**Background**

A regional social fund supplies arm prostheses to people who have lost the right hand below the elbow. It buys by tender and has the hands fitted and repaired by local prosthetic workshops. It needs a myoelectric right hand for adults: an artificial hand with moving fingers and thumb, controlled by two muscle signals from the forearm. Each hand comes with its sensors, switch and battery connected, so that the workshop can accept it on the bench before the socket is built.

**Goals**

- Three-finger pinch, key grip, pointing and fist.
- Each fingertip holds 0.45 kg, the thumb tip 1.1 kg.
- Unloaded, the fingers close fully in 1.5 s; the thumb crosses each of its travels in 2 s.
- A grip holds with the power off. The user can release it without muscle signals.
- A sideways knock on the thumb does no damage.
- A workshop can change a damaged finger without soldering.

**Constraints**

- 150 hands a year. This is a premium product; function and repair count for more than price.
- At most 205 mm from wrist face to middle fingertip; palm at most 95 mm wide.
- At most 600 g with battery, switch and sensors.
- Static loads: 30 kg hanging from the four fingers; 50 N at the tip of one straight finger, from the palm side or from behind; 15 N on the thumb towards the wrist.
- 7.4 V supply.
- Daily wear among dust, crumbs and splashes; no washing or immersion.
- The existing socket adapter has a 49 mm face, a hollow 27 mm spigot and four M3 screws on a 36 mm circle, 40° either side of the palm's width. A 3 mm dowel sits on the same circle, towards the back of the hand. Cables pass through the spigot.
- Everything that later goes into the socket unplugs from the hand.

## Design

**What the loads ask**

The grips settle the number of drives. Pointing needs an index finger that stays open while the others close, so one motor for all four fingers is out. The thumb has to face the fingertips for a pinch and the side of the index for a key grip, so it needs a swing as well as a bend. I give each finger its own motor, so that it can also be changed as a unit, and with the thumb's two that makes six.

A finger has a knuckle and a middle joint. I couple the second to the first with a link, and the tip then moves faster than a rigid finger's would. On the longest finger the tip lies 81 mm from the knuckle and 34 mm from the middle joint. Near the straight position the middle joint turns 1.3 times as fast as the knuckle. Holding 0.45 kg therefore takes 4.4 N × (81 + 1.3 × 34) mm = 0.55 Nm. The 50 N load works on the same 125 mm, and that is what sizes the metal.

**Where six motors fit**

A worm drive inside each finger would leave the palm free. But gear, bearing and motor together end about 45 mm from the knuckle. The middle joint, with a hub of 4 mm radius, has to stand at 47 mm. So the finger motors go into the palm.

The fingers fan out, so their motors converge behind them. At the rear, the ring and little motors' axes are only about 15 mm apart. A 16 mm motor does not fit; a 12 mm one does. Each finger becomes a module on its own 13 mm wide base, and its motor ends 79 mm behind the knuckle.

A tendon would be light, but it only pulls, and a spring would have to do all the opening. I use an M4 lead screw, a bronze nut and a solid steel link, which pull the finger shut and push it open. The screw's lead angle is 3.6°, and greased friction of 0.12 corresponds to 6.8°, so the screw locks itself. The grip holds without power and without a brake. A small return spring takes up the play.

The motor gives 2.2 mNm rated. Through 25:1 at 80% that is 44 mNm on the screw. With 31% passed by the screw and 92% by the nut's guide, the nut pulls 113 N. It moves 6.5 mm per radian with the finger straight, which gives just over 0.72 Nm against the 0.55 needed. At full fold it moves only 3.6 mm per radian and gives 0.41 Nm, but there the curled tip asks only 0.31. At 800 rpm the 11.2 mm stroke takes 1.2 s.

**A push from behind**

Pushed from the palm side, the straight finger lies on a flat heel on its base. The force is 50 × 125 / 5 = 1,250 N on two strips 3 mm long and 1.3 mm wide, or 160 MPa, which spares the screw. Pushed from behind, it drives link and nut towards the motor with 50 × 125 / 6.5 = 960 N. A gearhead this small should not take that, so a bronze plug behind the screw's hub leads it into the base. The 2 mm link pins see about 155 MPa in double shear.

The price is friction. Gripping runs on a ball thrust bearing, but opening runs against the plain plug and gets half the torque, about 3 N at the tip. There is also no knock release in the fingers. A hard blow can bend the nut, and then the module is changed.

**The thumb**

The bend motor stands inside the first thumb segment, so no drive has to cross the swing joint. The swing motor lies across the heel of the palm. Each turns a hardened steel worm of the same design, whose 4.8° lead angle also locks.

- Bend: 2.2 mNm × 100 × 0.70 × 28 × 0.36 = 1.55 Nm, which I rate at 1.5. The 1.1 kg asks 11 N × 108 mm = 1.2 Nm.
- Swing: 2.2 mNm × 125 × 0.70 × 20 × 0.29 = 1.12 Nm in its weaker direction. The same force sideways on the open thumb, 98 mm from the axis, asks 1.06 Nm before the thumb's own weight.

A locked worm would take a sideways knock on its teeth. So the swing wheel drives through a greased friction cone, set to slip at 2.5 Nm, or about 25 N at the tip. The wheel is toothed all round and stays in mesh however far it slips. Afterwards the motor finds its zero against an end stop. With a flat battery, the user can push the thumb aside the same way to free an object.

**Palm, skin and materials**

A load-bearing printed shell would save a part, but it would hang 30 kg on 2 mm nylon walls. I mill a chassis from 7075 instead. Its floor under the drives is 3 mm thick and about 30 mm wide towards the wrist, only 68 mm⁴. A rib 14 mm deep between the middle and ring drives has about 890 mm⁴ even where it narrows to 3.9 mm. Three M3 screws hold the chassis to the wrist plate. With 50 N at the fingertip they see 50 × 175 / 4 / 3 = 730 N each, 145 MPa.

At 150 hands a year, injection moulds for the shells would not pay. Shells, finger sleeves and the sensors' distribution box are laser-sintered PA12. Bases, finger frames and the thumb's structure are milled from 7075. Links are laser-cut from hard stainless, with reamed eyes. Only the soft parts get moulds: silicone tips, thumb cover, button and bellows, and nitrile finger pads. The bellows has four deep pleats that pay out wall as the thumb moves. Motors, thrust bearings, pins, disc springs, electrodes, switch and battery are bought.

**Wires and order of assembly**

The main board lies under the back cover. Six leads of six wires plug into it, and only the bend motor's lead crosses moving joints; no wire runs in the fingers. A button in the back cover releases the grip. The wrist lead leaves through a grommet inside the ring's 27 mm bore and ends in plugs for battery supply and signals.

Each finger is built and adjusted on the bench, then screwed into its groove in the chassis. Knuckle bar, wrist plate, board, thumb, shells, wrist ring and bellows follow. To change a finger, the workshop takes off the wrist ring, the thumb's cover and bellows, the shells and the knuckle bar. The thumb comes out too, because its bracket and motor lie over the finger motors, and the board is lifted to reach the rear base screws. The silicone adhesive film is then renewed. Nothing is soldered.

**Check against the brief**

- Grips: met. The thumb meets index and middle at 8° swing and 66° bend, and the side of the index at 65° and 69°. For pointing, the index stays at 0° and the others fold to 90°; for the fist, all four do.
- 0.45 kg per fingertip: met at both ends of travel, by calculation.
- 1.1 kg on the thumb: met in bend; to be tested in swing, where the thumb's own weight uses up what the rated torque leaves, and only the 1.35 Nm peak is in hand. If that falls short, the swing needs a slower gearhead.
- Speed: met unloaded. Fingers 1.2 s, thumb bend 1.7 s, swing 1.5 s.
- Hold without power, release button: met.
- Sideways knock on the thumb: not shown yet. Between the end stops the clutch limits it to 2.5 Nm, or 310 N on the swing wheel's teeth. That is about 200 MPa if one tooth takes it all, too much for cast phosphor bronze, so this wheel must be cut from hard-drawn bar. A knock that drives the thumb against a stop bypasses the clutch and is to be tested. The strength of the stops must be worked out first.
- Finger change: met, though it takes the palm apart.
- Length and width: met, 186 mm and, with the thumb's mound, about 86 mm.
- Mass: missed. I estimate 590 g for the hand and 670 g for the set; metal gears and six motors cost that. Before release, 70 g must come out of the set, with the strength of every lightened part worked out again, or the fund must accept the extra mass. The model still has the heavier parts, without this lightening.
- 50 N on a straight finger: to be tested. I estimate about 400 MPa in the base's nose, which is a thin margin for 7075; if the nose yields, it must be made deeper. A slightly bent finger has no heel to rest on and reaches the thrust bearing's static limit at about 4 kg, so a stronger bearing must be found.
- 30 kg: to be tested. The finger motors lie 0.3 mm under the thumb bracket, and the index motor may touch it near full load, so it needs more room there or a stiffer chassis. A hook grip's pull on thrust bearings and wrist screws is still to be worked out.
- 15 N on the thumb: met. It asks 1.6 Nm, or 145 N on the bend wheel. That is about 90 MPa if one tooth takes it all, and even cast phosphor bronze yields only at 130.
- Dust and splashes: to be tested. The bellows guards the thumb but is not watertight at its link, and the finger joints are open. Should crumbs jam the screws, the links' slots need seals.
- 7.4 V supply and plugs: met. Sensors, switch and battery come connected and unplug at the wrist lead.
- Socket adapter: met in its 49 mm face, 36 mm screw circle and dowel. The spigot's fit in the 27 mm bore has yet to be set.
- Cost: not costed.

design.py (build123d, millimetres) builds the pieces and their assembly, and ends with product, the parts list, where each made piece names the folder of its shop programs. Its other words: bodies: what moves as one, the first standing still; joins: how the copies of a body hold; joints: a tree, each at 0 in the pose drawn; stops: copies that meet at the end of a range; loops: pins that close a linkage; couples: gears, screws, belts and cables; springs: their two ends; order: each copy with the way it comes from, and how far; show: about six seconds of the product at work; slings: cloth or cord fast to two bodies; bends: pressed aside as the other moves; yearly: how many are made in a year; spec: the ratings, loads, sizes and flows of such a product; drives: what moves each axis; tools: tool points with their payload; harnesses: wires and cables with their ends, holds and runs, cut to length. Part 1 of 3:

FILE: design.py
"""Myoelectric right hand with six motors, wired for its bench test."""
import functools
import math

from build123d import *


ADD, CUT, KEEP = Mode.ADD, Mode.SUBTRACT, Mode.INTERSECT

# ---- Pins, bushes and fits
PIVOT_D, LINK_PIN_D, PIN_PRESS = 3, 2, 0.012  # reamed holes, and what their hardened dowels have over size
RUN = 0.05  # a running fit, over its nominal size
SIDE_PLAY = 0.1
BUSH_BORE, BUSH_D, BUSH_L, BUSH_PRESS, BUSH_EDGE = 3.1, 4, 2.5, 0.03, 0.15  # the bore closes by 0.02 when pressed in
FLANGE_D, FLANGE_T, RECESS_D = 5.3, 0.5, 5.5  # each bush stops on its flange
LINK_T, EYE_R, LINK_HALF = 2, 2, 1.4
SLOT_W = LINK_T + 2 * SIDE_PLAY
CORNER_R = 2.1  # inside corners of milled outlines
LEAD_IN = 0.3
PRINT_GAP = 0.25
PITCH = {2: 0.4, 2.5: 0.45, 3: 0.5, 4: 0.7}  # ISO 261 coarse threads
CLEAR = {2: 2.4, 2.5: 2.9, 3: 3.4}  # ISO 273 medium holes
SINK = 2.24  # ISO 10642 head, in diameters

# ---- Fingers: (y, z) from the knuckle axis, y towards the wrist, z towards the palm side
KNUCKLE_Z = 23  # above the back of the hand
FINGERS = {"index": (-22.5, 1.5, -4), "middle": (0, 0, 0), "ring": (24, -0.5, 5), "little": (46, 1.5, 10)}  # x, y, fan
KNUCKLE_RANGE, NUT_STROKE = 90, 11.2
FIRST_L = 47
CRANK_PIN = (-3.3, 7.3)  # where the drive link pulls
ANCHOR_PIN = (-4.2, -3.8)  # fixed end of the coupling link
CURL_PIN, CURL_BOSS_R = (-3.3, 4), 2.4  # its other end, from the middle joint
CURL_EYE = (CURL_PIN[0] - FIRST_L, CURL_PIN[1])
SPRING_EYE, SPRING_PIN = (-20, -4.2), (-41, -2.2)
SPRING_D, SPRING_WIRE, SPRING_COILS, SPRING_FREE = 3.4, 0.45, 30, 14  # it draws the finger open and takes up the linkage's play
SPRING_LUG_R, SPRING_HOLE_D = 1.6, 1.2
SPRING_L = math.dist(SPRING_EYE, SPRING_PIN) - SPRING_LUG_R - LINK_PIN_D / 2
LUG_W, LUG_R = 7.2, 3.6
FRAME_W, CHANNEL_W, CHANNEL_TOP = 10.4, LUG_W + 2 * SIDE_PLAY, 4.3
ROOT_R, ROOT_SLOT_END, HUB_R = 10.5, -8.8, 4.2
HORN_Z = 6.2  # the folded finger lies on the base's nose with the flat above this
HEEL_Y, HEEL_R = -3.5, 1  # the straight finger lies on the nose with its flat underside, from here to the nose's end
WEB_FROM, WEB_TO = (-9, 6.5), (-31, 5.6)  # the pad's seat
PAD_W, PAD_T, PAD_EDGE = (10.4, 8.6), 2.5, 1.2
SLEEVE_ROWS = [(8.8, 6.8, -1.6, 1.6), (8, 7.7, -4, 4), (6, 8.4, -6.6, 6.6), (3, 8.8, -8.4, 8.4), (0, 8.9, -8.9, 8.9), (-8, 8.7, -8.9, 8.9), (-20, 7.8, -8.4, 8.5),
               (-31, 7.1, -7.6, 8), (-42, 7, -6.7, 7.2), (-47, 7, -6.2, 6.2), (-50, 6.9, -4.9, 4.6), (-51.8, 6.6, -2.4, 2)]  # y, half width, back, palm side
SLEEVE_FULL, SLEEVE_PIN_D = 3.4, 3.1
SLEEVE_BACK_FULL = 5.5  # a square back leaves a wall round the channel's corners
SLEEVE_FLOOR = [(-7, -12), (-7, -7), (-22, -6.7), (-47, -4.6), (-55, -4.6)]
SCOOP = [(-30.5, 9), (-37, 3.6), (-56, 3.6)]  # room for the folded tip
CORE_HUB_R, CORE_SLOT = 4, (-6.4, -0.5)
TIP_RIM = 5.3
TIP_KNEE = {"standard": 16, "long": 21}  # middle joint to the fixed bend
TIP_RISE, TIP_BEND = 8, 20
TIP_ROWS = [(4, 6.8, 6.1), (10.5, 6.9, 5.8)]  # past the bend, half width, half height
TIP_ROOT, TIP_DOME, TIP_FULL = (6.7, 6.2), 7, 2.5
SHANK_HALF, BULB_R, BULB_AT = 2.4, 2.9, 11  # the cover snaps over the bulb

# ---- Finger drive
SCREW_Z = -4.5
BASE_W, BASE_BOTTOM, BASE_TOP, BASE_END = 13, -11, 8, 50
NOSE_W, NOSE_TOP, LUG_SLOT_Z = 10, -6.5, -6.1
FRONT_WALL = 10.8
WINDOW = (13.3, 33.8, -7.8, 5.8)  # the nut's guide: y from, y to, floor, roof
GALLERY_END, GALLERY_FLOOR, GALLERY_R = 45.5, 1.4, 1.6  # the guide runs on over the bearing, for the nut's tail
SHELF_FROM, SHELF_UNDER, SHELF_R = 30.5, -1.1, 1.1  # its floor reaches forward as a shelf, which bears the tail when the straight finger is pushed from behind
ROOF_SLOT_W, ROOF_SLOT_Z, ROOF_SLOT_END = 2.7, -1, 21
GUIDE_WALL = 1.3  # it closes the guide on the thumb's side, and ties roof to floor
GUIDE_X = GUIDE_WALL - NOSE_W / 2
BASE_SCREWS, BASE_THREAD_L = (7, 33), 5.2  # one at each end of the guide
THRUST_Y, THRUST, RACE_T = 35.8, (4, 9, 4), 1.2  # F4-9M: bore, outside, width
PLUG_D, PLUG_PITCH, PLUG_L, PLUG_BORE = 10, 0.5, 2, 3.2  # the thrust plug is screwed down on the hub with threadlocker, and backed off a tenth of a turn
PLUG_HOLES, PLUG_HOLE_D = [(-3.2, 0), (3.2, 0)], 1.2  # for its spanner; they also hold grease
LEAD_D, LEAD_HUB_D, LEAD_HUB_L, LEAD_RELIEF = 4, 8, 4.5, (3, 1.5)
PLUG_Y = THRUST_Y + THRUST[2] + LEAD_HUB_L + RUN
PLUG_THREAD_Y, PLUG_CORE_Y = PLUG_Y - PLUG_PITCH, PLUG_Y - 3 * PLUG_PITCH
LEAD_L = THRUST_Y + THRUST[2] - FRONT_WALL
LEAD_TIP_L, LEAD_BORE_L = 2.8, 3.2
DRIVE_LINK_L = 20.2
NUT_PIN_Z = 2.4
NUT_PIN = (CRANK_PIN[0] + math.sqrt(DRIVE_LINK_L ** 2 - (CRANK_PIN[1] - NUT_PIN_Z) ** 2), NUT_PIN_Z)
NUT_W, NUT_FRONT, NUT_BACK, NUT_R = 7, -2.6, 5.6, 1.5
NUT_SLOT_END, NUT_SLOT_Z = 3, 0.1
NUT_NECK, NUT_JAW_Z, NUT_NECK_R = 2.6, -1.25, 1.3  # the notch that passes over the shelf
NUT_TAIL = 17.6  # front and tail bear 17 apart either way, and keep the nut from cocking

# ---- Gearmotors
MOTOR_D, MOTOR_FLAT = 12, 0.4  # a set screw on the flat clocks and holds each
FINGER_MOTOR_L, FINGER_NOSE_D, FINGER_NOSE_L, FINGER_SHAFT_L = 29, 10, 3.5, 5.2
NOSE_SEAT_Y = PLUG_Y + PLUG_L
THUMB_MOTOR_L, THUMB_FLAT_L, THUMB_SHAFT_L = 32, 5, 9.5
SHAFT_D, SHAFT_FLAT, SHAFT_INSIDE, SHAFT_PLAY = 3, 1, 3, 0.02
MOTOR_CAN_L, ENCODER_L, LEAD_NOTCH = 21, 2.5, 5
HUB_SET_SCREW = 2  # from the lead screw's rear face
HUB_KEY_Y, NOSE_SCREW_Y = THRUST_Y + THRUST[2] + LEAD_HUB_L - HUB_SET_SCREW, BASE_END - 2

# ---- Thumb
SWING_X, SWING_Z, SWING_LEAN, SWING_RANGE = -15.5, 44.8, 11, 70
BEND_Y, BEND_H, BEND_RANGE = 60.5, 12.4, 72
THUMB_JOINT = (13.5, 49.5)  # (y, z) from the bend axis
THUMB_ANCHOR, THUMB_CURL_PIN = (3.2, 2.2), (-4.5, 2.2)
THUMB_CURL_EYE = (THUMB_JOINT[0] + THUMB_CURL_PIN[0], THUMB_JOINT[1] + THUMB_CURL_PIN[1])
THUMB_LINK_T, THUMB_LINK_BOW = 1.5, (6.6, 44)
THUMB_TIP_LEAN, THUMB_TIP_DOME = 12, 10
THUMB_ROWS = [(5, 8.6, 7.8), (12, 8.5, 7.6), (19, 8.8, 7.6), (28, 10.1, 8.8), (35, 10.4, 9.2)]  # from the outer joint, half width, half depth
THUMB_SHANK_HALF, THUMB_BULB_R, THUMB_BULB_AT, THUMB_CORE_SLOT = 3, 3.5, 34, -2.3

# ---- Thumb drives
MODULE, PRESSURE_ANGLE, BACKLASH = 0.8, 20, 0.06
WORM_PITCH_D, WORM_THREAD = 9.6, (-4, 2.8)
WORM_HUB_D, WORM_SHOULDER, WORM_SET_SCREW = 7.4, 5.8, 4.2
WORM_LEAD = math.pi * MODULE
BEND_TEETH, SWING_TEETH, WHEEL_W = 28, 20, 5
THROAT_R, THROAT_DEPTH = WORM_PITCH_D / 2 - MODULE, MODULE / 4  # the bronze wheels' rims are hollowed round their worms
BEND_SECTOR, BEND_HUB_R = (-1, 7), 2.8  # the first and last tooth that is left of the bend wheel
BEND_CENTRES, SWING_CENTRES = ((WORM_PITCH_D + MODULE * teeth) / 2 for teeth in (BEND_TEETH, SWING_TEETH))
WORM_THRUST = (5, 10, 4)  # F5-10M: bore, outside, width
WORM_BUSH_D, WORM_BUSH_PITCH, WORM_BUSH_L = 12, 0.5, 2.8  # screwed down on the bearing, and backed off a tenth of a turn for the worm's end play
SPANNER_HOLES, SPANNER_HOLE = [(-4.1, 0), (4.1, 0)], (1.5, 1.8)  # diameter, depth
WORM_TOE, WORM_COLLAR_D, WORM_ROOM_D = -4.3, 4.8, WORM_BUSH_D - WORM_BUSH_PITCH
ROOM_FLOOR, WORM_FLOOR = WORM_TOE - RUN - FLANGE_T, -7
WORM_BUSH_Z = WORM_SHOULDER + WORM_THRUST[2]
MOTOR_SEAT, MOTOR_BORE = WORM_BUSH_Z + WORM_BUSH_L, MOTOR_D + SIDE_PLAY
MOTOR_SCREW_Z, THREAD_FLOOR = MOTOR_SEAT + THUMB_FLAT_L / 2, WORM_BUSH_Z - 0.8
WORM_ENDS = (WORM_TOE - BUSH_L, MOTOR_SEAT - 0.2)
THUMB_W = 12  # carrier and tip core
THUMB_FORK_W = THUMB_W + 2 * SIDE_PLAY
HOUSING_W, HOUSING_R, TUBE_W, TUBE_DEPTH, TUBE_R = THUMB_FORK_W + 2 * BUSH_L, 8, 16, 14.6, (2.5, 7.5)
TUBE_Y = (BEND_CENTRES - TUBE_DEPTH / 2, BEND_CENTRES + TUBE_DEPTH / 2)
TUBE_FROM, TUBE_TO, LEAD_WINDOW = 18, 45, 37  # the closed thumb's tip core lies on the tube's rim
LINK_NOTCH = (1.8, 41)  # in that rim: x from, floor
TIE_Z, TIE_GROOVE = 21, (3.2, 0.6)  # for the tie of the motor's lead: width, depth
CHEEK_R, CHEEK_RELIEF, FORK_FLOOR, FORK_TOP = 4.3, -2.3, 12.3, 9.3
THUMB_LINK_X, LOCK_PIN = WHEEL_W / 2 + RUN, (6.6, -0.5)
CARRIER_SLOT = (-THUMB_LINK_X, THUMB_LINK_X + THUMB_LINK_T + SIDE_PLAY)
CARRIER_EAVES, CARRIER_HEEL, CARRIER_FOOT = BEND_H - CHEEK_R, 2.3, 5.2  # the eaves are the swing's stops, the heel is the open thumb's
CARRIER_FLOOR = CARRIER_EAVES - 0.2
SWING_WHEEL_Y, WHEEL_CLEAR = 59.7, 0.3
CONE_D, CONE_ANGLE, CONE_TAKE_UP = 8.8, 8, 0.3  # the swing wheel's friction seat: mean diameter, half angle, and the room left to bed in
CLUTCH_NUT_AF, CLUTCH_NUT_T, CLUTCH_PITCH, CLUTCH_THREAD_L = 8, 2, 0.5, 3.4  # tightened until the wheel slips at 2.5 N m, and locked with threadlocker
DISC_SPRING, DISC_SPRINGS = (12.5, 6.2, 0.7, 0.8), 5  # 1 high when free: outside, bore, thickness, fitted height; five in series press with 600 N after 1 of travel
AXLE_D, AXLE_BORE_L, SWING_PIN_L = 6, 4.5, 10
SPRINGS_Y = SWING_WHEEL_Y - WHEEL_W / 2 - DISC_SPRINGS * DISC_SPRING[3]
AXLE_Y, CARRIER_FRONT, CARRIER_END = SPRINGS_Y - CLUTCH_NUT_T - 0.2, SWING_WHEEL_Y + WHEEL_W / 2 + CONE_TAKE_UP, 69.8
AXLE_PIN_Y = CARRIER_FRONT + LINK_PIN_D / 2
AXLE_L = CARRIER_END - AXLE_Y
BRACKET_X, BRACKET_HALF, BRACKET_TOP = (-24.7, 3.6), 7.2, 40.6
BRACKET_NOSE_R, BRACKET_NOSE_TOP = 5, 38.2
STOP_FROM = 2.5  # the rear wall's two stop faces start so far off the thumb's middle
BRACKET_FOOT, BRACKET_FOOT_TOP = (-17, -0.5, 85), 34  # x from, x to, y from
BRACKET_SCREWS = [(-12.5, 29.5), (-4.5, 29.5)]
WHEEL_POCKET = (-6.3, 56.4, 35.7)  # x to, y from, floor

# ---- Palm: y, thumb side, little-finger side, back, palm face, then the four corner radii from the palm's thumb side round to the back's
PALM_ROWS = [(1, -29.5, 52, 6.5, 40.8, 10, 6, 11, 11), (6, -30.3, 53, 2.5, 40.8, 10, 6, 11, 11), (14, -30.5, 53.2, 0.2, 40.8, 10, 6, 11, 11), (28, -30.8, 52.2, 0, 40.8, 10, 6, 12, 11),
             (46, -31.2, 49.6, 0, 40.8, 10, 6, 13, 11), (64, -31.4, 46.6, 0, 40.8, 11, 6, 14, 12), (76, -30.8, 43.4, 0, 41.2, 13, 8, 16, 15), (86, -28.4, 36.5, 0.3, 45, 18, 16, 20, 19),
             (95, -23.4, 25.6, 1.1, 49.9, 24, 24, 24, 24)]
WALL = 2
SEAM_Z, LAP_H = 20, 2
SHELL_FRONT = [(-36, 14), (-15, 12), (25, 12), (58, 16)]
PANEL = [(-20, 16), (18, 16), (20.5, 30.5), (40.5, 42), (37.5, 72), (29, 78), (10, 81), (-12, 81), (-20, 60)]  # raised grip panel
PANEL_SEAM, PANEL_GROOVE = PANEL[4:7], (0.8, 0.4)  # its rear edge runs on to the thumb's mound as a groove: width, depth
PANEL_Z, PANEL_FOOT, PANEL_BEVEL = 42, 39.8, 55
OVAL_FULL = 2.4
RIM = (-12, 68, 43, 21)  # the bellows' seat: x, y, z, tilt
RIM_OPENING, RIM_DEPTH = (19, 24), 2.6
MOUND_ROWS = [(-2, 64, 23, 0, 24, 25), (-6.4, 65.5, 35.3, 11, 26.2, 29), (*RIM, 20.7, 26)]  # x, y, z, tilt, half width, half length
BELLOWS_ROWS = [(-12.1, 68, 43.3, 21, 20.2, 25.2), (-12.8, 68.2, 45.8, 20, 21.6, 25.6), (-13, 68.6, 49.6, 18, 19.8, 24), (-13, 69.2, 53.5, 16, 17, 21.6), (-12.8, 69.8, 59, 12, 17, 21.5),
                (-12.6, 70.7, 63, 10, 15.6, 19.8), (-12.3, 72.3, 66.5, 8, 14, 17.6), (-12.1, 73.3, 72.5, 4, 15, 18.2), (-11.6, 74.3, 76.5, 2, 14.2, 17.2), (-10.6, 75, 80, 0, 12.8, 15.8),
                (-9.2, 75, 84.5, -3, 12.6, 16), (-6.8, 75.2, 90, -6, 10.6, 14.2), (-5.8, 75.2, 95, -8, 10.6, 14), (-4.1, 75.2, 103.3, -11, 10, 13.2)]
BELLOWS_WALL, RIM_BEAD = 1.1, (1, 1.2)  # Shore 20 A
CUFF_Y, CUFF_SEAT, CUFF_BEAD = 14.7, (9.2, 12.3), (0.7, 1)  # the cuff is buttoned over a collar on the housing: middle, half sizes; the bead under it, width and height
CUFF_FROM, CUFF_DECKS = 41.6, (43.6, 45.9)  # the collar's underside, and its front and rear deck, on which the cuff's lip hangs
CUFF_MOUTH, CUFF_DISH, CUFF_SQUEEZE = 18, (4.4, 44.9), 0.2  # the lip's rear edge; front and floor of the room for the tip core; how tight it lies on housing and link
CUFF_EYE, CUFF_SLIT = (4.7, 8.4), 0.3  # the lip closes round the link, and is slit behind it
HOOD_FROM, HOOD_Z, HOOD_CHANNEL = 16, 44.7, (7, 45)  # the rear deck roofs the motor's end and its lead: width and roof of the channel
COLLAR_SLOT_Y, GLUE_GAP = 3.8, 0.15
CUFF_RIBS, CUFF_RIB = (-3, -2), (0.4, 0.8)  # two fine ribs under the cuff: their rows; height and width
PLEAT_GAP, PLEAT_WALL = 0.8, 0.6  # each crease is a deep pleat, which pays out wall as the thumb moves
PLEATS = {3: (-13.5, 12, -18, 16.6, 8, 10), 6: (-9.4, 11.2, -14, 13.2, 6, 9.5), 9: (-7.8, 11.2, -12.5, 12.6, 6, 9), 11: (-9, 9, -11.8, 12.4, 6.5, 8.5)}  # row: its root, x, x, y, y, front and rear radius
POSTS = [(-10.5, 22.5), (32.2, 22.5), (-10, 35), (30.5, 35)]
POST_D, COVER_BOSS_D, COVER_SCREW_SEAT, COVER_SCREW_HEAD = 5.6, 6.6, 3.5, 4.3
INSERT_D, INSERT_L = 3, 4  # M2 heat-set insert
BUTTON_AT, BUTTON_D, BUTTON_FLANGE, BUTTON_STEM = (10, 22.5), 10, (13, 0.8), (3, 4.8)
BUTTON_SEAT, BUTTON_SQUEEZE = WALL + 0.4, 0.4
BUZZER_AT, SOUND_HOLE_D = (22.5, 22.8), 1.2
BAR_FRONT = [(-36, 10), (-11, 7.8), (12, 6.8), (35, 8), (58, 12)]
BAR_BACK, BAR_STEP, BAR_SCALLOP = 18.5, 0.6, (19, 9.7, 5)
BAR_SCREWS = [(-10.8, 14.5), (33.2, 14.5)]

# ---- Chassis and main board
CHASSIS_Z, CHASSIS_TOP, TAIL_TOP = 9, 13, 17
CHASSIS_OUTLINE = [(-27.5, 0, 2), (12, -2, 0), (50, 1, 2), (49.5, 22, 0), (43, 54, 3), (17, 60, 4), (16, 74.5, 4), (13, 82, 4), (12, 94, 0), (-10, 94, 0), (-13, 74.5, 4), (-14, 58, 4), (-27.5, 54, 3)]
CHASSIS_WINDOW_W, CHASSIS_WINDOWS = 9, [[], [(12, 28)], [(12, 28), (38, 50)], [(12, 28)]]  # under each finger, from and to
SPINE, SPINE_TOP = (6, 12, 24, 90), 23  # a rib between the middle and ring drives carries the fingers' load to the tail: x from, x to, y from, y to
TAIL_OUTLINE = [(-13, 58), (-6, 58), (-6, 76), (14, 76), (14, 94), (-13, 94)]
GROOVE_END = 81
LEAD_SLOTS = [(0, 76.5, 5.5, 8), (-9.5, 46.5, 4.5, 14)]  # x, y, width, length
TIE_HOLE, TIE_HOLE_D = (-4.5, 84), 3.4  # for the tie of the wrist lead
BOARD_BOSS_D, BOARD_Z, BOARD_T = 5, 8, 1.2
BOARD, BOARD_FRONT_R = (-23, 38.5, 17.5, 60), 7
BOARD_SCREWS = [(-18.7, 23.8), (35, 48.5)]
MOTOR_SOCKETS = {"index": -17.5, "middle": -6.5, "bend": 3.5, "ring": 13.4, "swing": 23.3, "little": 33.2}  # JST SH, x along the board's rear edge
SUPPLY_PADS, SIGNAL_PADS = (-9.6, 43), (-9.6, 49.6)

# ---- Wrist
WRIST_X, WRIST_Z = 1, 25.5
SHELL_END, RING_Y, WRIST_END = 95, 98, 102
RING_D, RING_BORE, RING_EDGE, COLLAR_D = 49, 27, 0.8, 48.4
NECK_D, PLATE_D, PLATE_Y, PLATE_SEAT_Y, PLATE_PILOT = 46, 43, 93, 94, 0.5
COLLAR_BORE, COLLAR_EDGE = NECK_D + 0.2, 0.2
WRIST_THREAD_L, WRIST_SCREW_SUNK, WRIST_RECESS_D = 5.3, 1, 6.8
CHASSIS_SCREWS = [(-6.5, 13), (1, 13), (8.5, 13)]
RING_SCREW_R, RING_SCREW_ANGLES = 17.5, (-10, 60, 120, 190)
ADAPTER_R, ADAPTER_ANGLES = 18, (40, 140, 220, 320)  # four M3 for the socket adapter, tapped through the plate
ADAPTER_DOWEL = (WRIST_X, WRIST_Z - ADAPTER_R)  # the ring's bore centres the adapter, and a 3 mm dowel clocks it
CABLE_AT, GROMMET = (-5, 21), (3.6, 6, 8, 1.2)  # bore, body, flange, flange thickness
GROMMET_PANEL, GROMMET_RECESS_D = 2, 8.5

# ---- Socket parts, lying on the bench: x, y, heading
BOX_AT, BOX, BOX_WALL, BOX_R, LID_T = (-104.6, 144.8, 11), (41, 23, 7.5), 1.5, 2.5, 1.8
BOX_SCREWS, BOX_POST_D = (35, 17), 5.8
LID_BOSS_AT, LID_BOSS = (14.5, 0), (11, 2.5, 0.8)  # diameter, height, edge radius
BOX_BOARD, BOX_BOARD_Z, BOX_BOARD_T, BOX_BOARD_SCREWS = (25, 19), 3, 1, 13.5
BOX_SOCKET_PITCH = 7
BOX_PORTS = (11.2, 6)  # cable mouths at the electrodes' and the hand's end
ELECTRODES_AT, ELECTRODE = [(-186, 207, 25), (-143, 234, -50)], (27, 18, 9.5)
CONTACT, CONTACT_PITCH, ELECTRODE_PLUG = (3.5, 15, 1), 9, (12, 8, 5)
SWITCH_AT, SWITCH_D, SWITCH_L, BEZEL, SWITCH_NUT = (25.5, 175, -8), 19, 22, (24, 2.5), (25.5, 9)
SWITCH_Z, SWITCH_TILT = 11.6, 25
BATTERY_AT, BATTERY = (85, 295, -6), (17, 43, 30)
XT30_AT, XT30 = (57, 252, 50), (10, 10.2, 5.2)  # each half of the mated pair
SIGNAL_PLUG_AT, SIGNAL_PLUG = (-40, 144, 12), (5, 6.3, 3.2)  # PicoBlade
SUPPLY_PLUG_AT, PIGTAIL_PLUG_AT, SUPPLY_PLUG = (-10, 224, 95), (41.5, 222, 76), (8, 7.9, 8.5)  # JST VH


# ---- Sketches
def across(x=0):
    """Sketch plane for (y, z); it extrudes towards +x."""
    return Plane.YZ.offset(x)


def upright(y=0):
    """Sketch plane for (x, z); it extrudes towards -y."""
    return Plane.XZ.offset(-y)


def level(z=0):
    return Plane.XY.offset(z)


def polar(length, angle, start=(0, 0)):
    return start[0] + length * math.cos(math.radians(angle)), start[1] + length * math.sin(math.radians(angle))


def heading(a, b):
    return math.degrees(math.atan2(b[1] - a[1], b[0] - a[0]))


def closed(plane, runs):
    """A face through sharp points and three-point arcs, joined by lines."""
    edges = []
    for run, following in zip(runs, runs[1:] + runs[:1]):
        if len(run) == 3:
            edges.append(Edge.make_three_point_arc(*run))
        if math.dist(run[-1], following[0]) > 1e-6:
            edges.append(Edge.make_line(run[-1], following[0]))
    face = Face(Wire(edges))
    return plane * (face if face.normal_at().Z > 0 else -face)


def outline(plane, corners):
    """A polygon of (u, v) or (u, v, fillet radius)."""
    runs = []
    for before, corner, after in zip(corners[-1:] + corners[:-1], corners, corners[1:] + corners[:1]):
        if len(corner) == 2 or not corner[2]:
            runs.append([corner[:2]])
            continue
        back, radius = heading(corner, before), corner[2]
        half = ((heading(corner, after) - back + 180) % 360 - 180) / 2
        leg, sag = radius / math.tan(math.radians(abs(half))), radius / math.sin(math.radians(abs(half))) - radius
        runs.append([polar(leg, back, corner), polar(sag, back + half, corner), polar(leg, back + 2 * half, corner)])
    return closed(plane, runs)


def belt(plane, circles):
    """The tangent outline, anticlockwise, round circles (u, v, radius); a negative radius is a hollow, 0 a corner."""
    ways = [heading(a, b) - math.degrees(math.asin((b[2] - a[2]) / math.dist(a[:2], b[:2]))) for a, b in zip(circles, circles[1:] + circles[:1])]
    runs = []
    for circle, way_in, way_out in zip(circles, ways[-1:] + ways[:-1], ways):
        turn = (way_out - way_in) % math.copysign(360, circle[2])
        runs.append([polar(circle[2], way_in - 90 + turn * share, circle) for share in ((0, 0.5, 1) if circle[2] else (0,))])
    return closed(plane, runs)


def block(plane, u0, u1, v0, v1, radius=0):
    return outline(plane, [(u0, v0, radius), (u1, v0, radius), (u1, v1, radius), (u0, v1, radius)])


def centred(plane, width, length, radius=0, at=(0, 0)):
    return block(plane, at[0] - width / 2, at[0] + width / 2, at[1] - length / 2, at[1] + length / 2, radius)


def discs(plane, d, *centres):
    return [plane * Pos(*centre) * Face(Wire.make_circle(d / 2)) for centre in centres or [(0, 0)]]


def oval(plane, a, b, full, below=None):
    """A section between an ellipse (full = 2) and a rectangle; below, if its lower half is fuller."""
    ways = [(*polar(1, angle), below if below and 180 < angle < 360 else full) for angle in range(90, 450, 15)]
    points = [(a * u / (reach := (abs(u) ** n + abs(v) ** n) ** (1 / n)), b * v / reach) for u, v, n in ways]
    return plane * Face(Wire([Edge.make_spline([Vector(p) for p in points], periodic=True, parameters=list(range(len(points) + 1)))]))


def faired(rows, count):
    """Rows at even steps on curves that pass through the given ones without overshooting."""
    steps = [math.dist(a[:5], b[:5]) for a, b in zip(rows, rows[1:])]
    rates = [[(v - u) / h for u, v in zip(a, b)] for a, b, h in zip(rows, rows[1:], steps)]
    slopes = [rates[0], *([2 * p * q / (p + q) if p * q > 0 else 0 for p, q in zip(a, b)] for a, b in zip(rates, rates[1:])), rates[-1]]
    out = []
    for i in range(count):
        s, k = i * sum(steps) / (count - 1), 0
        while k < len(steps) - 1 and s > steps[k]:
            s, k = s - steps[k], k + 1
        t, h = s / steps[k], steps[k]
        out.append([(1 + 2 * t) * (1 - t) ** 2 * a + t * (1 - t) ** 2 * h * p + t * t * (3 - 2 * t) * b + t * t * (t - 1) * h * q for a, b, p, q in zip(rows[k], rows[k + 1], slopes[k], slopes[k + 1])])
    return out


def domed(rows, depth):
    """Rows (along, half width, half height) with a round end added."""
    along, a, b = rows[-1]
    return rows + [(along + depth * rise, a * size, b * size) for size, rise in (polar(1, angle) for angle in (20, 40, 58, 73, 84))]


def half_section(points):
    """(radius, z) outline of a turned piece."""
    return outline(Plane.XZ, points)


def ring_section(bore, outside, z0, z1, edge=0):
    r0, r1 = bore / 2, outside / 2
    return half_section([(r0, z0), (r1 - edge, z0), (r1, z0 + edge), (r1, z1 - edge), (r1 - edge, z1), (r0, z1)] if edge else [(r0, z0), (r1, z0), (r1, z1), (r0, z1)])


# ---- Features that several pieces share
def tapped_holes(plane, centres, d, depth):
    """Blind threads below the plane, each with its drilled run-out."""
    core, run_out = (d - PITCH[d]) / 2, depth + 1.6 * PITCH[d]
    for centre in centres:
        mouth = plane.location * Pos(*centre)
        revolve(mouth * half_section([(0, 0), (d / 2, 0), (d / 2, -depth), (core, -depth), (core, -run_out), (0, -run_out - 0.6 * core)]), Axis.Z.located(mouth), mode=CUT)


def sunk_holes(plane, centres, d, depth):
    with Locations(*[plane.location * Pos(*centre) for centre in centres]):
        CounterSinkHole(CLEAR[d] / 2, SINK * d / 2, depth, 90)


def press_seat(mouth, d, depth, recess=0):
    """A reamed hole with its lead-in, below a place; recess is the depth for a bush's flange."""
    r, flange = d / 2, [(RECESS_D / 2, 0), (RECESS_D / 2, -recess)] * bool(recess)
    revolve(mouth * half_section([(0, 0), *flange, (r + LEAD_IN, -recess), (r, -recess - LEAD_IN), (r, -depth), (0, -depth)]), Axis.Z.located(mouth), mode=CUT)


def pin_seats(d, width, *centres):
    """Across a piece, for dowels that come from +x."""
    for centre in centres:
        press_seat(Pos(width / 2, *centre) * TO_X, d, width)


def bush_seats(width):
    for side in (-1, 1):
        press_seat(Pos(side * width / 2, 0, 0) * Rot(0, side * 90, 0), BUSH_D, width / 2, FLANGE_T)


def worm_chamber(place, mouth):
    """In line: the toe bush's seat, the worm's room, the worm bush's thread and the motor's bore, with its set screw."""
    press_seat(place * Pos(0, 0, ROOM_FLOOR), BUSH_D, 2 * BUSH_L)
    for d, z in ((WORM_ROOM_D, ROOM_FLOOR), (WORM_BUSH_D, THREAD_FLOOR), (MOTOR_BORE, MOTOR_SEAT)):
        extrude(discs(Plane(place).offset(z), d), mouth - z, mode=CUT)
    extrude(place * discs(across(), 2.5, (0, MOTOR_SCREW_Z))[0], -HOUSING_W / 2, mode=CUT)


# ---- Where the sub-assemblies stand
TO_X, TO_WRIST, TO_TIPS, OVER = Rot(0, 90, 0), Rot(-90, 0, 0), Rot(90, 0, 0), Rot(180, 0, 0)  # the way a piece's z points
KNUCKLES = [Pos(x, y, KNUCKLE_Z) * Rot(0, 0, fan) for x, y, fan in FINGERS.values()]
MIDDLE_JOINTS = [knuckle * Pos(0, -FIRST_L, 0) for knuckle in KNUCKLES]
CARRIER = Pos(SWING_X, 0, SWING_Z) * Rot(0, SWING_LEAN, 0)
HOUSING = CARRIER * Pos(0, BEND_Y, BEND_H)
THUMB_TIP = HOUSING * Pos(0, *THUMB_JOINT)
SWING_WORM_Z = SWING_Z - SWING_CENTRES
WORMS = [HOUSING * Pos(0, BEND_CENTRES, 0), Plane((SWING_X, SWING_WHEEL_Y, SWING_WORM_Z), (0, -1, 0), (1, 0, 0)).location]
CHAMBERS = [WORMS[0], WORMS[1] * Rot(0, 0, 90)]  # each with its motor's set screw at -x
WRIST = Pos(WRIST_X, 0, WRIST_Z) * TO_WRIST
WRIST_SEAT = Plane(Pos(0, PLATE_SEAT_Y, 0) * TO_WRIST)
RING_SCREWS = [polar(RING_SCREW_R, angle, (WRIST_X, WRIST_Z)) for angle in RING_SCREW_ANGLES]
ADAPTER_HOLES = [polar(ADAPTER_R, angle, (WRIST_X, WRIST_Z)) for angle in ADAPTER_ANGLES]
BRACKET_WALLS = (AXLE_Y - SIDE_PLAY, CARRIER_END + SIDE_PLAY + BUSH_L)  # their wrist-side faces
SWING_MOUTHS = [Pos(SWING_X, BRACKET_WALLS[0] - BUSH_L, SWING_Z) * TO_TIPS, Pos(SWING_X, BRACKET_WALLS[1], SWING_Z) * TO_WRIST]
BASE_SCREW_PLACES = [tuple((knuckle * Pos(0, y, 0)).position)[:2] for knuckle in KNUCKLES for y in BASE_SCREWS]
PLATE_SLOTS = [(CHASSIS_Z, TAIL_TOP), (SWING_WORM_Z - BRACKET_HALF, BRACKET_FOOT_TOP)]  # they key the chassis and the thumb bracket
BOX_CORNERS = [(i * BOX_SCREWS[0] / 2, j * BOX_SCREWS[1] / 2) for i in (-1, 1) for j in (-1, 1)]
BOX_PEGS = [(0, j * BOX_BOARD_SCREWS / 2) for j in (-1, 1)]


# ---- Finger pieces
def make_knuckle_base():
    front, (y0, y1, floor, roof) = ANCHOR_PIN[0] - EYE_R - 0.3, WINDOW
    with BuildPart() as base:
        extrude(outline(across(), [(front, BASE_BOTTOM, 1), (BASE_END, BASE_BOTTOM), (BASE_END, BASE_TOP, 0.5), (FRONT_WALL, BASE_TOP, 0.5),
                                   (FRONT_WALL, NOSE_TOP, CORNER_R), (LUG_R, NOSE_TOP, CORNER_R), (LUG_R, ANCHOR_PIN[1]), (front, ANCHOR_PIN[1])]), BASE_W / 2, both=True)
        extrude(belt(across(), [(0, 0, LUG_R), (*ANCHOR_PIN, EYE_R + 0.3), (front, NOSE_TOP, 0), (LUG_R, NOSE_TOP, 0)]), BASE_W / 2, both=True)
        for side in (-1, 1):
            extrude(outline(across(side * NOSE_W / 2), [(front, BASE_BOTTOM), (FRONT_WALL, BASE_BOTTOM), (FRONT_WALL, floor), (y1, floor, CORNER_R), (y1, GALLERY_FLOOR, CORNER_R),
                                                        (BASE_END, GALLERY_FLOOR), (BASE_END, BASE_TOP), (front, BASE_TOP)]), side * BASE_W, mode=CUT)
            extrude(block(across(side * LUG_W / 2), front, LUG_R + CORNER_R, NOSE_TOP, LUG_R + 1), side * BASE_W, mode=CUT)
        extrude(outline(across(GUIDE_X), [(y0, floor, CORNER_R), (y1, floor, CORNER_R), (y1, SHELF_UNDER, CORNER_R), (SHELF_FROM, SHELF_UNDER, SHELF_R), (SHELF_FROM, GALLERY_FLOOR, SHELF_R),
                                          (GALLERY_END, GALLERY_FLOOR, GALLERY_R), (GALLERY_END, roof, GALLERY_R), (y0, roof, CORNER_R)]), BASE_W, mode=CUT)
        extrude(discs(across(), CLEAR[2], NUT_PIN), -BASE_W, mode=CUT)  # the nut's pin is driven out through this hole
        extrude(block(across(), front - 1, LUG_R + CORNER_R, LUG_SLOT_Z, LUG_R + 1), SLOT_W / 2, both=True, mode=CUT)
        extrude(block(level(ROOF_SLOT_Z), -ROOF_SLOT_W / 2, ROOF_SLOT_W / 2, LUG_R + 1, ROOF_SLOT_END, ROOF_SLOT_W / 2), BASE_TOP - ROOF_SLOT_Z, mode=CUT)
        bush_seats(LUG_W)
        pin_seats(LINK_PIN_D, LUG_W, ANCHOR_PIN)
        for d, y in ((RECESS_D, y0 - FLANGE_T), (THRUST[1], THRUST_Y), (PLUG_D - PLUG_PITCH, PLUG_CORE_Y), (PLUG_D, PLUG_THREAD_Y)):
            extrude(discs(upright(BASE_END), d, (0, SCREW_Z)), BASE_END - y, mode=CUT)
        press_seat(Pos(0, y0 - FLANGE_T, SCREW_Z) * TO_WRIST, BUSH_D, 2 * BUSH_L)
        press_seat(Pos(0, BASE_END, SCREW_Z) * TO_WRIST, FINGER_NOSE_D, BASE_END - NOSE_SEAT_Y)
        extrude(discs(level(SCREW_Z), CLEAR[2], (0, HUB_KEY_Y)) + discs(level(SCREW_Z), 2.5, (0, NOSE_SCREW_Y)), BASE_TOP - SCREW_Z, mode=CUT)
        extrude(discs(level(BASE_BOTTOM), 2.5, *[(0, y) for y in BASE_SCREWS]), BASE_THREAD_L, mode=CUT)
    return base.part


def make_finger_frame():
    horn = -NOSE_TOP - HEEL_R
    with BuildPart() as frame:
        extrude(belt(across(), [(0, 0, HUB_R), (horn, HORN_Z, HEEL_R), (horn, math.sqrt((ROOT_R - HEEL_R + 0.01) ** 2 - horn ** 2), HEEL_R), (0, 0, ROOT_R),
                                (WEB_FROM[0] - 0.3, WEB_FROM[1] + CORNER_R - 0.01, -CORNER_R), (*WEB_TO, 0), (WEB_TO[0] - 3.2, 3.4 + CORNER_R, -CORNER_R),
                                (-FIRST_L, -0.4, 3.8), (-13, NOSE_TOP + 3, 3), (HEEL_Y, NOSE_TOP + HEEL_R, HEEL_R)]), FRAME_W / 2, both=True)
        extrude(block(across(), -2 * FIRST_L, ROOT_R, -ROOT_R, CHANNEL_TOP), CHANNEL_W / 2, both=True, mode=CUT)
        extrude(block(level(), -SLOT_W / 2, SLOT_W / 2, ROOT_SLOT_END, ROOT_R, SLOT_W / 2), 2 * ROOT_R, mode=CUT)
        pin_seats(PIVOT_D, FRAME_W, (0, 0), (-FIRST_L, 0))
        pin_seats(LINK_PIN_D, FRAME_W, CRANK_PIN, SPRING_PIN)
    return frame.part


def make_finger_sleeve():
    with BuildPart() as sleeve:
        loft([oval(Plane((0, y, (z0 + z1) / 2), (1, 0, 0), (0, -1, 0)), half, (z1 - z0) / 2, SLEEVE_FULL, SLEEVE_BACK_FULL) for y, half, z0, z1 in faired(SLEEVE_ROWS, 26)])
        extrude(outline(across(), [*SLEEVE_FLOOR, (-55, 12), (12, 12), (12, -12)]), FRAME_W / 2 + PRINT_GAP, both=True, mode=CUT)
        extrude(outline(across(), [SCOOP[0], (*SCOOP[1], 5), SCOOP[2], (SCOOP[2][0], SCOOP[0][1])]), FRAME_W, both=True, mode=CUT)
        extrude(discs(across(), SLEEVE_PIN_D, (0, 0), (-FIRST_L, 0)), FRAME_W, both=True, mode=CUT)
    return sleeve.part


def make_finger_pad():
    length, (root, tip) = math.dist(WEB_FROM, WEB_TO) - 0.6, PAD_W
    with BuildPart() as pad:
        extrude(outline(level(), [(-tip / 2, 0, 1.6), (tip / 2, 0, 1.6), (root / 2, length, 1.6), (-root / 2, length, 1.6)]), PAD_T, taper=1)
        fillet(pad.faces().sort_by(Axis.Z)[-1].edges(), PAD_EDGE)
    return pad.part


def tip_spine(knee, along):
    """(y, z) of a point on the end segment, measured from its fixed bend."""
    return polar(along, 180 - TIP_RISE - TIP_BEND * (along > 0), polar(knee, 180 - TIP_RISE))


def core_profile(knee):
    up, neck = 90 - TIP_RISE - TIP_BEND, tip_spine(knee, BULB_AT - 4.5)
    hollow = SHANK_HALF + CORNER_R
    return belt(across(), [(0, 0, CORE_HUB_R), (*CURL_PIN, CURL_BOSS_R), (*polar(hollow, 90 - TIP_RISE, tip_spine(knee, 8.5 - knee)), -CORNER_R),
                           (*polar(SHANK_HALF + 8, up + TIP_BEND / 2, tip_spine(knee, 0)), -8), (*polar(hollow, up, neck), -CORNER_R), (*tip_spine(knee, BULB_AT), BULB_R),
                           (*polar(-hollow, up, neck), -CORNER_R), (*tip_spine(knee, 0), SHANK_HALF)])


def end_core(knee):
    with BuildPart() as core:
        extrude(core_profile(knee), LUG_W / 2, both=True)
        extrude(block(level(CORE_SLOT[1]), -SLOT_W / 2, SLOT_W / 2, CORE_SLOT[0], 2 * CORE_HUB_R, SLOT_W / 2), 2 * CORE_HUB_R, mode=CUT)
        bush_seats(LUG_W)
        pin_seats(LINK_PIN_D, LUG_W, CURL_PIN)
    return core.part


def make_end_core():
    return end_core(TIP_KNEE["standard"])


def make_long_end_core():
    return end_core(TIP_KNEE["long"])


def tip_sections(knee):
    rows = [(-TIP_RIM, 0.6, *TIP_ROOT, 0), (*tip_spine(knee, -4), *TIP_ROOT, math.radians(TIP_RISE))]
    rows += [(*tip_spine(knee, along), a, b, math.radians(TIP_RISE + TIP_BEND)) for along, a, b in domed(TIP_ROWS, TIP_DOME)]
    return [oval(Plane((0, y, z), (-1, 0, 0), (0, -math.cos(rise), math.sin(rise))), a, b, TIP_FULL) for y, z, a, b, rise in faired(rows, 22)]


def tip_cover(knee):
    with BuildPart() as cover:
        loft(tip_sections(knee))
        extrude(core_profile(knee), LUG_W / 2, both=True, mode=CUT)
    return cover.part


def make_tip_cover():
    return tip_cover(TIP_KNEE["standard"])


def make_long_tip_cover():
    return tip_cover(TIP_KNEE["long"])


def make_coupling_link():
    far, way, blend = CURL_EYE, heading(CURL_EYE, ANCHOR_PIN), 3
    beside = lambda end, along, side: (*polar(side * (LINK_HALF + blend), way + 90, polar(along, way, end)), -blend)
    lug = math.dist(far, SPRING_EYE)
    with BuildPart() as link:
        extrude(belt(level(), [(*ANCHOR_PIN, EYE_R), beside(ANCHOR_PIN, -3, 1), beside(far, 3, 1), (*far, EYE_R), beside(far, 3, -1),
                               (*polar(-LINK_HALF - 0.5, way + 90, polar(lug - 2.3, way, far)), -0.5), (*SPRING_EYE, SPRING_LUG_R), beside(far, lug + 6, -1), beside(ANCHOR_PIN, -3, -1)]), LINK_T)
        extrude(discs(level(), LINK_PIN_D + RUN, ANCHOR_PIN, far) + discs(level(), SPRING_HOLE_D, SPRING_EYE), LINK_T, mode=CUT)
    return link.part


def make_drive_link():
    """It pulls the finger shut and pushes it open, so that the self-locking screw holds it either way."""
    with BuildPart() as link:
        extrude(belt(level(), [(0, 0, EYE_R), (DRIVE_LINK_L, 0, EYE_R)]), LINK_T)
        extrude(discs(level(), LINK_PIN_D + RUN, (0, 0), (DRIVE_LINK_L, 0)), LINK_T, mode=CUT)
    return link.part


def make_drive_nut():
    sole, tail, top = WINDOW[2] + RUN, GALLERY_FLOOR + RUN, WINDOW[3] - RUN
    with BuildPart() as nut:
        extrude(outline(across(), [(NUT_FRONT, sole, NUT_R), (NUT_BACK, sole, NUT_R), (NUT_BACK, NUT_JAW_Z, NUT_R), (NUT_NECK, NUT_JAW_Z, NUT_NECK_R), (NUT_NECK, tail, NUT_NECK_R),
                                   (NUT_TAIL, tail, NUT_R), (NUT_TAIL, top, NUT_R), (NUT_FRONT, top, NUT_R)]), NUT_W / 2, both=True)
        extrude(block(level(NUT_SLOT_Z), -SLOT_W / 2, SLOT_W / 2, 2 * NUT_FRONT, NUT_SLOT_END, SLOT_W / 2), WINDOW[3] - NUT_SLOT_Z, mode=CUT)
        pin_seats(LINK_PIN_D, NUT_W, (0, NUT_PIN_Z))
        extrude(discs(upright(NUT_BACK), LEAD_D, (0, SCREW_Z)), NUT_BACK - NUT_FRONT, mode=CUT)
    return nut.part


def shaft_bore(z, depth):
    """Half section of the reamed bore for a motor shaft or pivot, from its drill point out to the face at z; depth has the bore's sense."""
    way, r = math.copysign(1, depth), SHAFT_D / 2
    return [(0, z + depth + 1.4 * way), (r - 0.05, z + depth + 0.55 * way), (r - 0.05, z + depth), (r, z + depth), (r, z + 0.2 * way), (r + 0.2, z)]


def make_lead_screw():
    hub, seat, tip, relief = LEAD_HUB_D / 2, (LEAD_D - SHAFT_PLAY) / 2, PIVOT_D / 2, LEAD_RELIEF[0] / 2
    seat_end, thread_end = THRUST[2] + 0.2, LEAD_L - LEAD_TIP_L
    with BuildPart() as screw:
        revolve(half_section([*shaft_bore(-LEAD_HUB_L, LEAD_BORE_L), (hub - LEAD_IN, -LEAD_HUB_L), (hub, LEAD_IN - LEAD_HUB_L), (hub, 0), (seat, 0), (seat, seat_end), (relief, seat_end),
                              (relief, seat_end + LEAD_RELIEF[1]), (LEAD_D / 2, seat_end + LEAD_RELIEF[1]), (LEAD_D / 2, thread_end - 0.5), (tip, thread_end), (tip, LEAD_L - LEAD_IN),
                              (tip - LEAD_IN, LEAD_L), (0, LEAD_L)]), Axis.Z)
        extrude(discs(upright(), 2, (0, HUB_SET_SCREW - LEAD_HUB_L)), -hub, mode=CUT)
    return screw.part


def make_thrust_plug():
    with BuildPart() as plug:  # it leads the screw's thrust into the base, not into the motor, when the finger is pushed shut
        revolve(ring_section(PLUG_BORE, PLUG_D, 0, PLUG_L, LEAD_IN), Axis.Z)
        extrude(discs(level(), PLUG_HOLE_D, *PLUG_HOLES), PLUG_L, mode=CUT)
    return plug.part


def make_bush():
    bore, seat, flange = BUSH_BORE / 2, (BUSH_D + BUSH_PRESS) / 2, FLANGE_D / 2
    with BuildPart() as bush:
        revolve(half_section([(bore, -BUSH_L), (seat - BUSH_EDGE, -BUSH_L), (seat, LEAD_IN - BUSH_L), (seat, -FLANGE_T), (flange, -FLANGE_T), (flange, 0), (bore, 0)]), Axis.Z)
    return bush.part


def plain_ring(bore, outside, length, edge=0):
    with BuildPart() as ring:
        revolve(ring_section(bore, outside, 0, length, edge), Axis.Z)
    return ring.part


def make_return_spring():
    return plain_ring(SPRING_D - 2 * SPRING_WIRE, SPRING_D, SPRING_L)


# ---- Thumb pieces
def make_worm():
    crest, root = WORM_PITCH_D / 2 + MODULE, WORM_PITCH_D / 2 - 1.25 * MODULE
    toe, collar, hub, neck = (d / 2 for d in (PIVOT_D, WORM_COLLAR_D, WORM_HUB_D, WORM_THRUST[0] - SHAFT_PLAY))
    (bottom, top), (first, last) = WORM_ENDS, WORM_THREAD
    gap = lambda r: WORM_LEAD / 4 + (r - WORM_PITCH_D / 2) * math.tan(math.radians(PRESSURE_ANGLE))
    groove = half_section([(root, -gap(root)), (crest + 0.1, -gap(crest + 0.1)), (crest + 0.1, gap(crest + 0.1)), (root, gap(root))])
    with BuildPart() as one_turn:
        sweep(groove, Edge.make_helix(WORM_LEAD, WORM_LEAD, root), is_frenet=True)
    with BuildPart() as worm:
        revolve(Rot(0, 0, 90) * half_section([(0, bottom), (toe - LEAD_IN, bottom), (toe, bottom + LEAD_IN), (toe, WORM_TOE), (collar, WORM_TOE), (collar, first), (crest, first), (crest, last),
                                              (hub, last), (hub, WORM_SHOULDER), (neck, WORM_SHOULDER), (neck, top - LEAD_IN), (neck - LEAD_IN, top), *shaft_bore(top, -THUMB_SHAFT_L)[::-1]]), Axis.Z)
        for turn in range(-2, 2):
            add(Pos(0, 0, turn * WORM_LEAD) * one_turn.part, mode=CUT)
        extrude(discs(across(), 2, (0, WORM_SET_SCREW)), crest, mode=CUT)
    return worm.part


def make_worm_bush():
    with BuildPart() as bush:  # it carries the worm's neck, and backs its thrust bearing
        revolve(ring_section(WORM_THRUST[0] + SHAFT_PLAY, WORM_BUSH_D, 0, WORM_BUSH_L, LEAD_IN), Axis.Z)
        extrude(discs(level(WORM_BUSH_L), SPANNER_HOLE[0], *SPANNER_HOLES), -SPANNER_HOLE[1], mode=CUT)
    return bush.part


def wheel_radius(teeth):
    return MODULE * (teeth / 2 + 1) + THROAT_DEPTH

def tooth_gap(teeth, z):
    """The gap before the tooth on +x, at z from the wheel's middle: what the worm's thread leaves as it rolls through this plane."""
    worm_r, pitch_r = WORM_PITCH_D / 2, MODULE * teeth / 2
    reach, slope = math.hypot(worm_r, z), math.tan(math.radians(PRESSURE_ANGLE))
    radii = [pitch_r + MODULE * (k / 3 - 1) for k in range(9)]
    middle, half = MODULE / 2 * math.atan2(z, worm_r) - WORM_LEAD / 2, WORM_LEAD / 4 + BACKLASH / 2 - (reach - worm_r) * slope
    flanks = []
    for side in (-1, 1):
        base_r = pitch_r / math.hypot(1, slope * worm_r / reach + side * MODULE / 2 * z / reach ** 2)
        involute = lambda r: math.tan(angle := math.acos(min(1, base_r / r))) - angle
        flanks.append([(*polar(r, math.degrees(middle / pitch_r + side * (half / pitch_r + involute(r) - involute(pitch_r)))), z) for r in radii])
    left, right = flanks
    root = Edge.make_three_point_arc(left[0], (*polar(pitch_r - 1.25 * MODULE, math.degrees(middle / pitch_r)), z), right[0])
    return Face(Wire([*[Edge.make_spline(flank, parameters=radii) for flank in flanks], root, Edge.make_line(left[-1], right[-1])]))


def throated_rim(teeth, gaps):
    """A disc with its throat and these tooth gaps; the flanks wrap round the worm, and touch it along a line."""
    extrude(discs(level(), 2 * wheel_radius(teeth)), WHEEL_W / 2, both=True)
    revolve(discs(Plane.XZ, 2 * THROAT_R, ((WORM_PITCH_D + MODULE * teeth) / 2, 0)), Axis.Z, mode=CUT)
    gap = loft([tooth_gap(teeth, (WHEEL_W + 0.2) * k / 6) for k in range(-3, 4)], mode=Mode.PRIVATE)
    add([Rot(0, 0, 360 * k / teeth) * gap for k in gaps], mode=CUT)


def bend_sector():
    """A hub with a fan that ends in the gaps before the first and after the last tooth."""
    (first, last), root = BEND_SECTOR, MODULE * (BEND_TEETH / 2 - 1.25)
    start, end = 360 * (first - 0.5) / BEND_TEETH, 360 * (last + 0.5) / BEND_TEETH
    with BuildPart(mode=Mode.PRIVATE) as sector:
        extrude(closed(level(), [[(0, 0)], [polar(wheel_radius(BEND_TEETH) + 0.2, angle) for angle in (start, (start + end) / 2, end)]]), WHEEL_W / 2, both=True)
        extrude(belt(level(), [(0, 0, BEND_HUB_R), (*polar(root - SIDE_PLAY, start), 0), (*polar(root - SIDE_PLAY, end), 0)]), WHEEL_W / 2, both=True)
    return sector.part


def make_bend_wheel():
    with BuildPart() as wheel:
        throated_rim(BEND_TEETH, range(BEND_SECTOR[0], BEND_SECTOR[1] + 2))
        add(bend_sector(), mode=KEEP)
        for centre in ((0, 0), LOCK_PIN):
            press_seat(Pos(*centre, WHEEL_W / 2), PIVOT_D, WHEEL_W)
        extrude(discs(level(), CLEAR[2], THUMB_ANCHOR), WHEEL_W, both=True, mode=CUT)
    return wheel.part


def cone_radius(behind):
    """Of the clutch's seat, so far behind the swing wheel's middle."""
    return CONE_D / 2 + behind * math.tan(math.radians(CONE_ANGLE))


def make_swing_wheel():
    half = WHEEL_W / 2
    with BuildPart() as wheel:  # toothed all round, so that it stays in mesh however far its clutch has slipped
        throated_rim(SWING_TEETH, range(SWING_TEETH))
        revolve(half_section([(0, -half), (cone_radius(half), -half), (cone_radius(-half), half), (0, half)]), Axis.Z, mode=CUT)
    return wheel.part


def make_thumb_carrier():
    head = Pos(0, BEND_Y, BEND_H)
    with BuildPart() as carrier:
        extrude(head * belt(across(), [(0, 0, CHEEK_R), (FORK_FLOOR, -CHEEK_R, 0), (FORK_FLOOR, CARRIER_HEEL - CHEEK_R, 0), (*LOCK_PIN, CHEEK_R), (*THUMB_ANCHOR, 3)]), THUMB_W / 2, both=True)
        extrude(block(across(), CARRIER_FRONT, CARRIER_END, -CARRIER_FOOT, CARRIER_EAVES), THUMB_W / 2, both=True)
        extrude(block(upright(BEND_Y), *CARRIER_SLOT, CARRIER_FLOOR, 2 * BEND_H), 2 * FORK_FLOOR, both=True, mode=CUT)
        extrude(discs(upright(CARRIER_FRONT), 2 * (wheel_radius(SWING_TEETH) + WHEEL_CLEAR)), CARRIER_FRONT, mode=CUT)
        extrude(centred(upright(AXLE_PIN_Y + LINK_PIN_D / 2), THUMB_W, LINK_PIN_D + SHAFT_PLAY), LINK_PIN_D, mode=CUT)  # the axle's pin drives through this slot
        extrude(discs(level(), WORM_ROOM_D, (0, BEND_Y + BEND_CENTRES)), 2 * BEND_H, mode=CUT)
        press_seat(Pos(0, CARRIER_FRONT, 0) * TO_TIPS, AXLE_D, CARRIER_END - CARRIER_FRONT)
        pin_seats(PIVOT_D, THUMB_W, *on_carrier((0, 0), LOCK_PIN))
        pin_seats(LINK_PIN_D, THUMB_W, *on_carrier(THUMB_ANCHOR))
    return carrier.part


def on_carrier(*points):
    return [(BEND_Y + y, BEND_H + z) for y, z in points]


def tube_section(z, gap=0):
    return waist(level(z), -TUBE_W / 2, TUBE_W / 2, *TUBE_Y, *TUBE_R, -gap)


def tube_side(gap=0):
    """The motor's tube from the side: it ends in the outer joint's cheeks, and is open behind, above a sill."""
    front, back = TUBE_Y
    return belt(across(), [(y, z - gap, r + gap) for y, z, r in ((*THUMB_JOINT, CHEEK_R), (front, 0, 0), (back + 1, 0, 0), (back + 1, LEAD_WINDOW, 0), (back - 1, LEAD_WINDOW + 3.2, -3.2))])


def make_thumb_housing():
    (front, back), top = TUBE_Y, THUMB_JOINT[1] + CHEEK_R
    with BuildPart() as housing:
        extrude(tube_section(TUBE_FROM), top - TUBE_FROM + 1)
        extrude(tube_side(), TUBE_W, both=True, mode=KEEP)
        extrude(belt(across(), [(0, 0, CHEEK_R), (FORK_FLOOR - 3.2, CHEEK_RELIEF - 3.2, -3.2), (FORK_FLOOR, 2 * WORM_FLOOR, 0), (back, 2 * WORM_FLOOR, 0), (back, TUBE_FROM, 0), (front, TUBE_FROM, 0),
                                (front - 3.2, FORK_TOP, -3.2)]), HOUSING_W / 2, both=True)
        extrude(block(level(WORM_FLOOR), -HOUSING_W / 2, HOUSING_W / 2, -back, back, HOUSING_R), 2 * top, mode=KEEP)
        extrude(block(upright(FORK_FLOOR), -THUMB_FORK_W / 2, THUMB_FORK_W / 2, 2 * WORM_FLOOR, FORK_TOP, CORNER_R), back, mode=CUT)
        extrude(block(upright(back), -THUMB_FORK_W / 2, THUMB_FORK_W / 2, TUBE_TO, top + 1), back, mode=CUT)
        extrude(block(upright(back), LINK_NOTCH[0], THUMB_FORK_W / 2, LINK_NOTCH[1], TUBE_TO), back, mode=CUT)
        extrude([centred(upright(back), 2 * TIE_GROOVE[1], TIE_GROOVE[0], at=(side * TUBE_W / 2, TIE_Z)) for side in (-1, 1)], back, mode=CUT)
        worm_chamber(Pos(0, BEND_CENTRES, 0), top)
        bush_seats(HOUSING_W)
        pin_seats(PIVOT_D, TUBE_W, THUMB_JOINT)
        extrude(discs(across(), CLEAR[2], THUMB_CURL_EYE), TUBE_W, both=True, mode=CUT)  # the way in for the link's upper pin
    return housing.part


def cuff_oval(z, inset=0):
    return oval(Plane((0, CUFF_Y, z)), CUFF_SEAT[0] - inset, CUFF_SEAT[1] - inset, OVAL_FULL)


def cuff_seat():
    """The collar's outside, which is also the groove in the bellows' cuff."""
    with BuildPart(mode=Mode.PRIVATE) as seat:
        extrude(cuff_oval(CUFF_FROM), CUFF_DECKS[1] - CUFF_FROM)
        extrude(block(level(CUFF_DECKS[0]), -TUBE_W, TUBE_W, 0, THUMB_JOINT[0]), CUFF_DECKS[1] - CUFF_DECKS[0], mode=CUT)
    return seat.part


def make_cuff_collar():
    with BuildPart() as tube:
        extrude(tube_section(TUBE_FROM, GLUE_GAP), TUBE_TO)
        extrude(tube_side(GLUE_GAP), TUBE_W, both=True, mode=KEEP)
    with BuildPart() as collar:
        extrude(tube_section(CUFF_FROM), LEAD_WINDOW - CUFF_FROM - 1)  # two feet, which stand on the housing's sill
        split(bisect_by=upright(BEND_CENTRES), keep=Keep.BOTTOM)
        add(cuff_seat())
        add(tube.part, mode=CUT)
        extrude(discs(level(HOOD_Z), MOTOR_D + 2 * GLUE_GAP, (0, BEND_CENTRES)), -HOOD_Z, mode=CUT)
        extrude(block(level(HOOD_Z), GLUE_GAP - THUMB_FORK_W / 2, THUMB_FORK_W / 2 - GLUE_GAP, HOOD_FROM, TUBE_Y[1]) & discs(level(HOOD_Z), MOTOR_D - 2 * GLUE_GAP, (0, BEND_CENTRES))[0], CUFF_DECKS[1] - HOOD_Z)
        extrude(block(level(HOOD_CHANNEL[1]), -HOOD_CHANNEL[0] / 2, HOOD_CHANNEL[0] / 2, BEND_CENTRES + LEAD_NOTCH - 1, 2 * CUFF_Y), -HOOD_Z, mode=CUT)
        extrude(block(level(), THUMB_LINK_X - PRINT_GAP, THUMB_LINK_X + THUMB_LINK_T + PRINT_GAP, COLLAR_SLOT_Y, THUMB_JOINT[0]), TUBE_TO, mode=CUT)
    return collar.part


def make_thumb_link():
    far, bow, blend = THUMB_CURL_EYE, THUMB_LINK_BOW, 3
    way = heading(THUMB_ANCHOR, bow)
    beside = lambda place, side: (*polar(side * (LINK_HALF + blend), way + 90, place), -blend)
    neck = polar(3, way, THUMB_ANCHOR)
    with BuildPart() as link:
        extrude(belt(level(), [(*THUMB_ANCHOR, EYE_R), beside(neck, -1), beside(polar(2, way, bow), -1), (*far, EYE_R), (*bow, LINK_HALF + 0.4), beside(neck, 1)]), THUMB_LINK_T)
        extrude(discs(level(), LINK_PIN_D + RUN, THUMB_ANCHOR, far), THUMB_LINK_T, mode=CUT)
    return link.part


def thumb_core_profile():
    way = 90 - THUMB_TIP_LEAN
    bulb = polar(THUMB_BULB_R - THUMB_SHANK_HALF, way + 90, polar(THUMB_BULB_AT, way))  # it stands out on the pad's side only
    beside = lambda along, side: (*polar(side * (THUMB_SHANK_HALF + 3.2), way + 90, polar(along, way)), -3.2)
    return belt(across(), [(0, 0, CORE_HUB_R), beside(8, -1), (*bulb, THUMB_BULB_R), beside(THUMB_BULB_AT - 3.8, 1), beside(7, 1), (*THUMB_CURL_PIN, EYE_R + 0.1)])
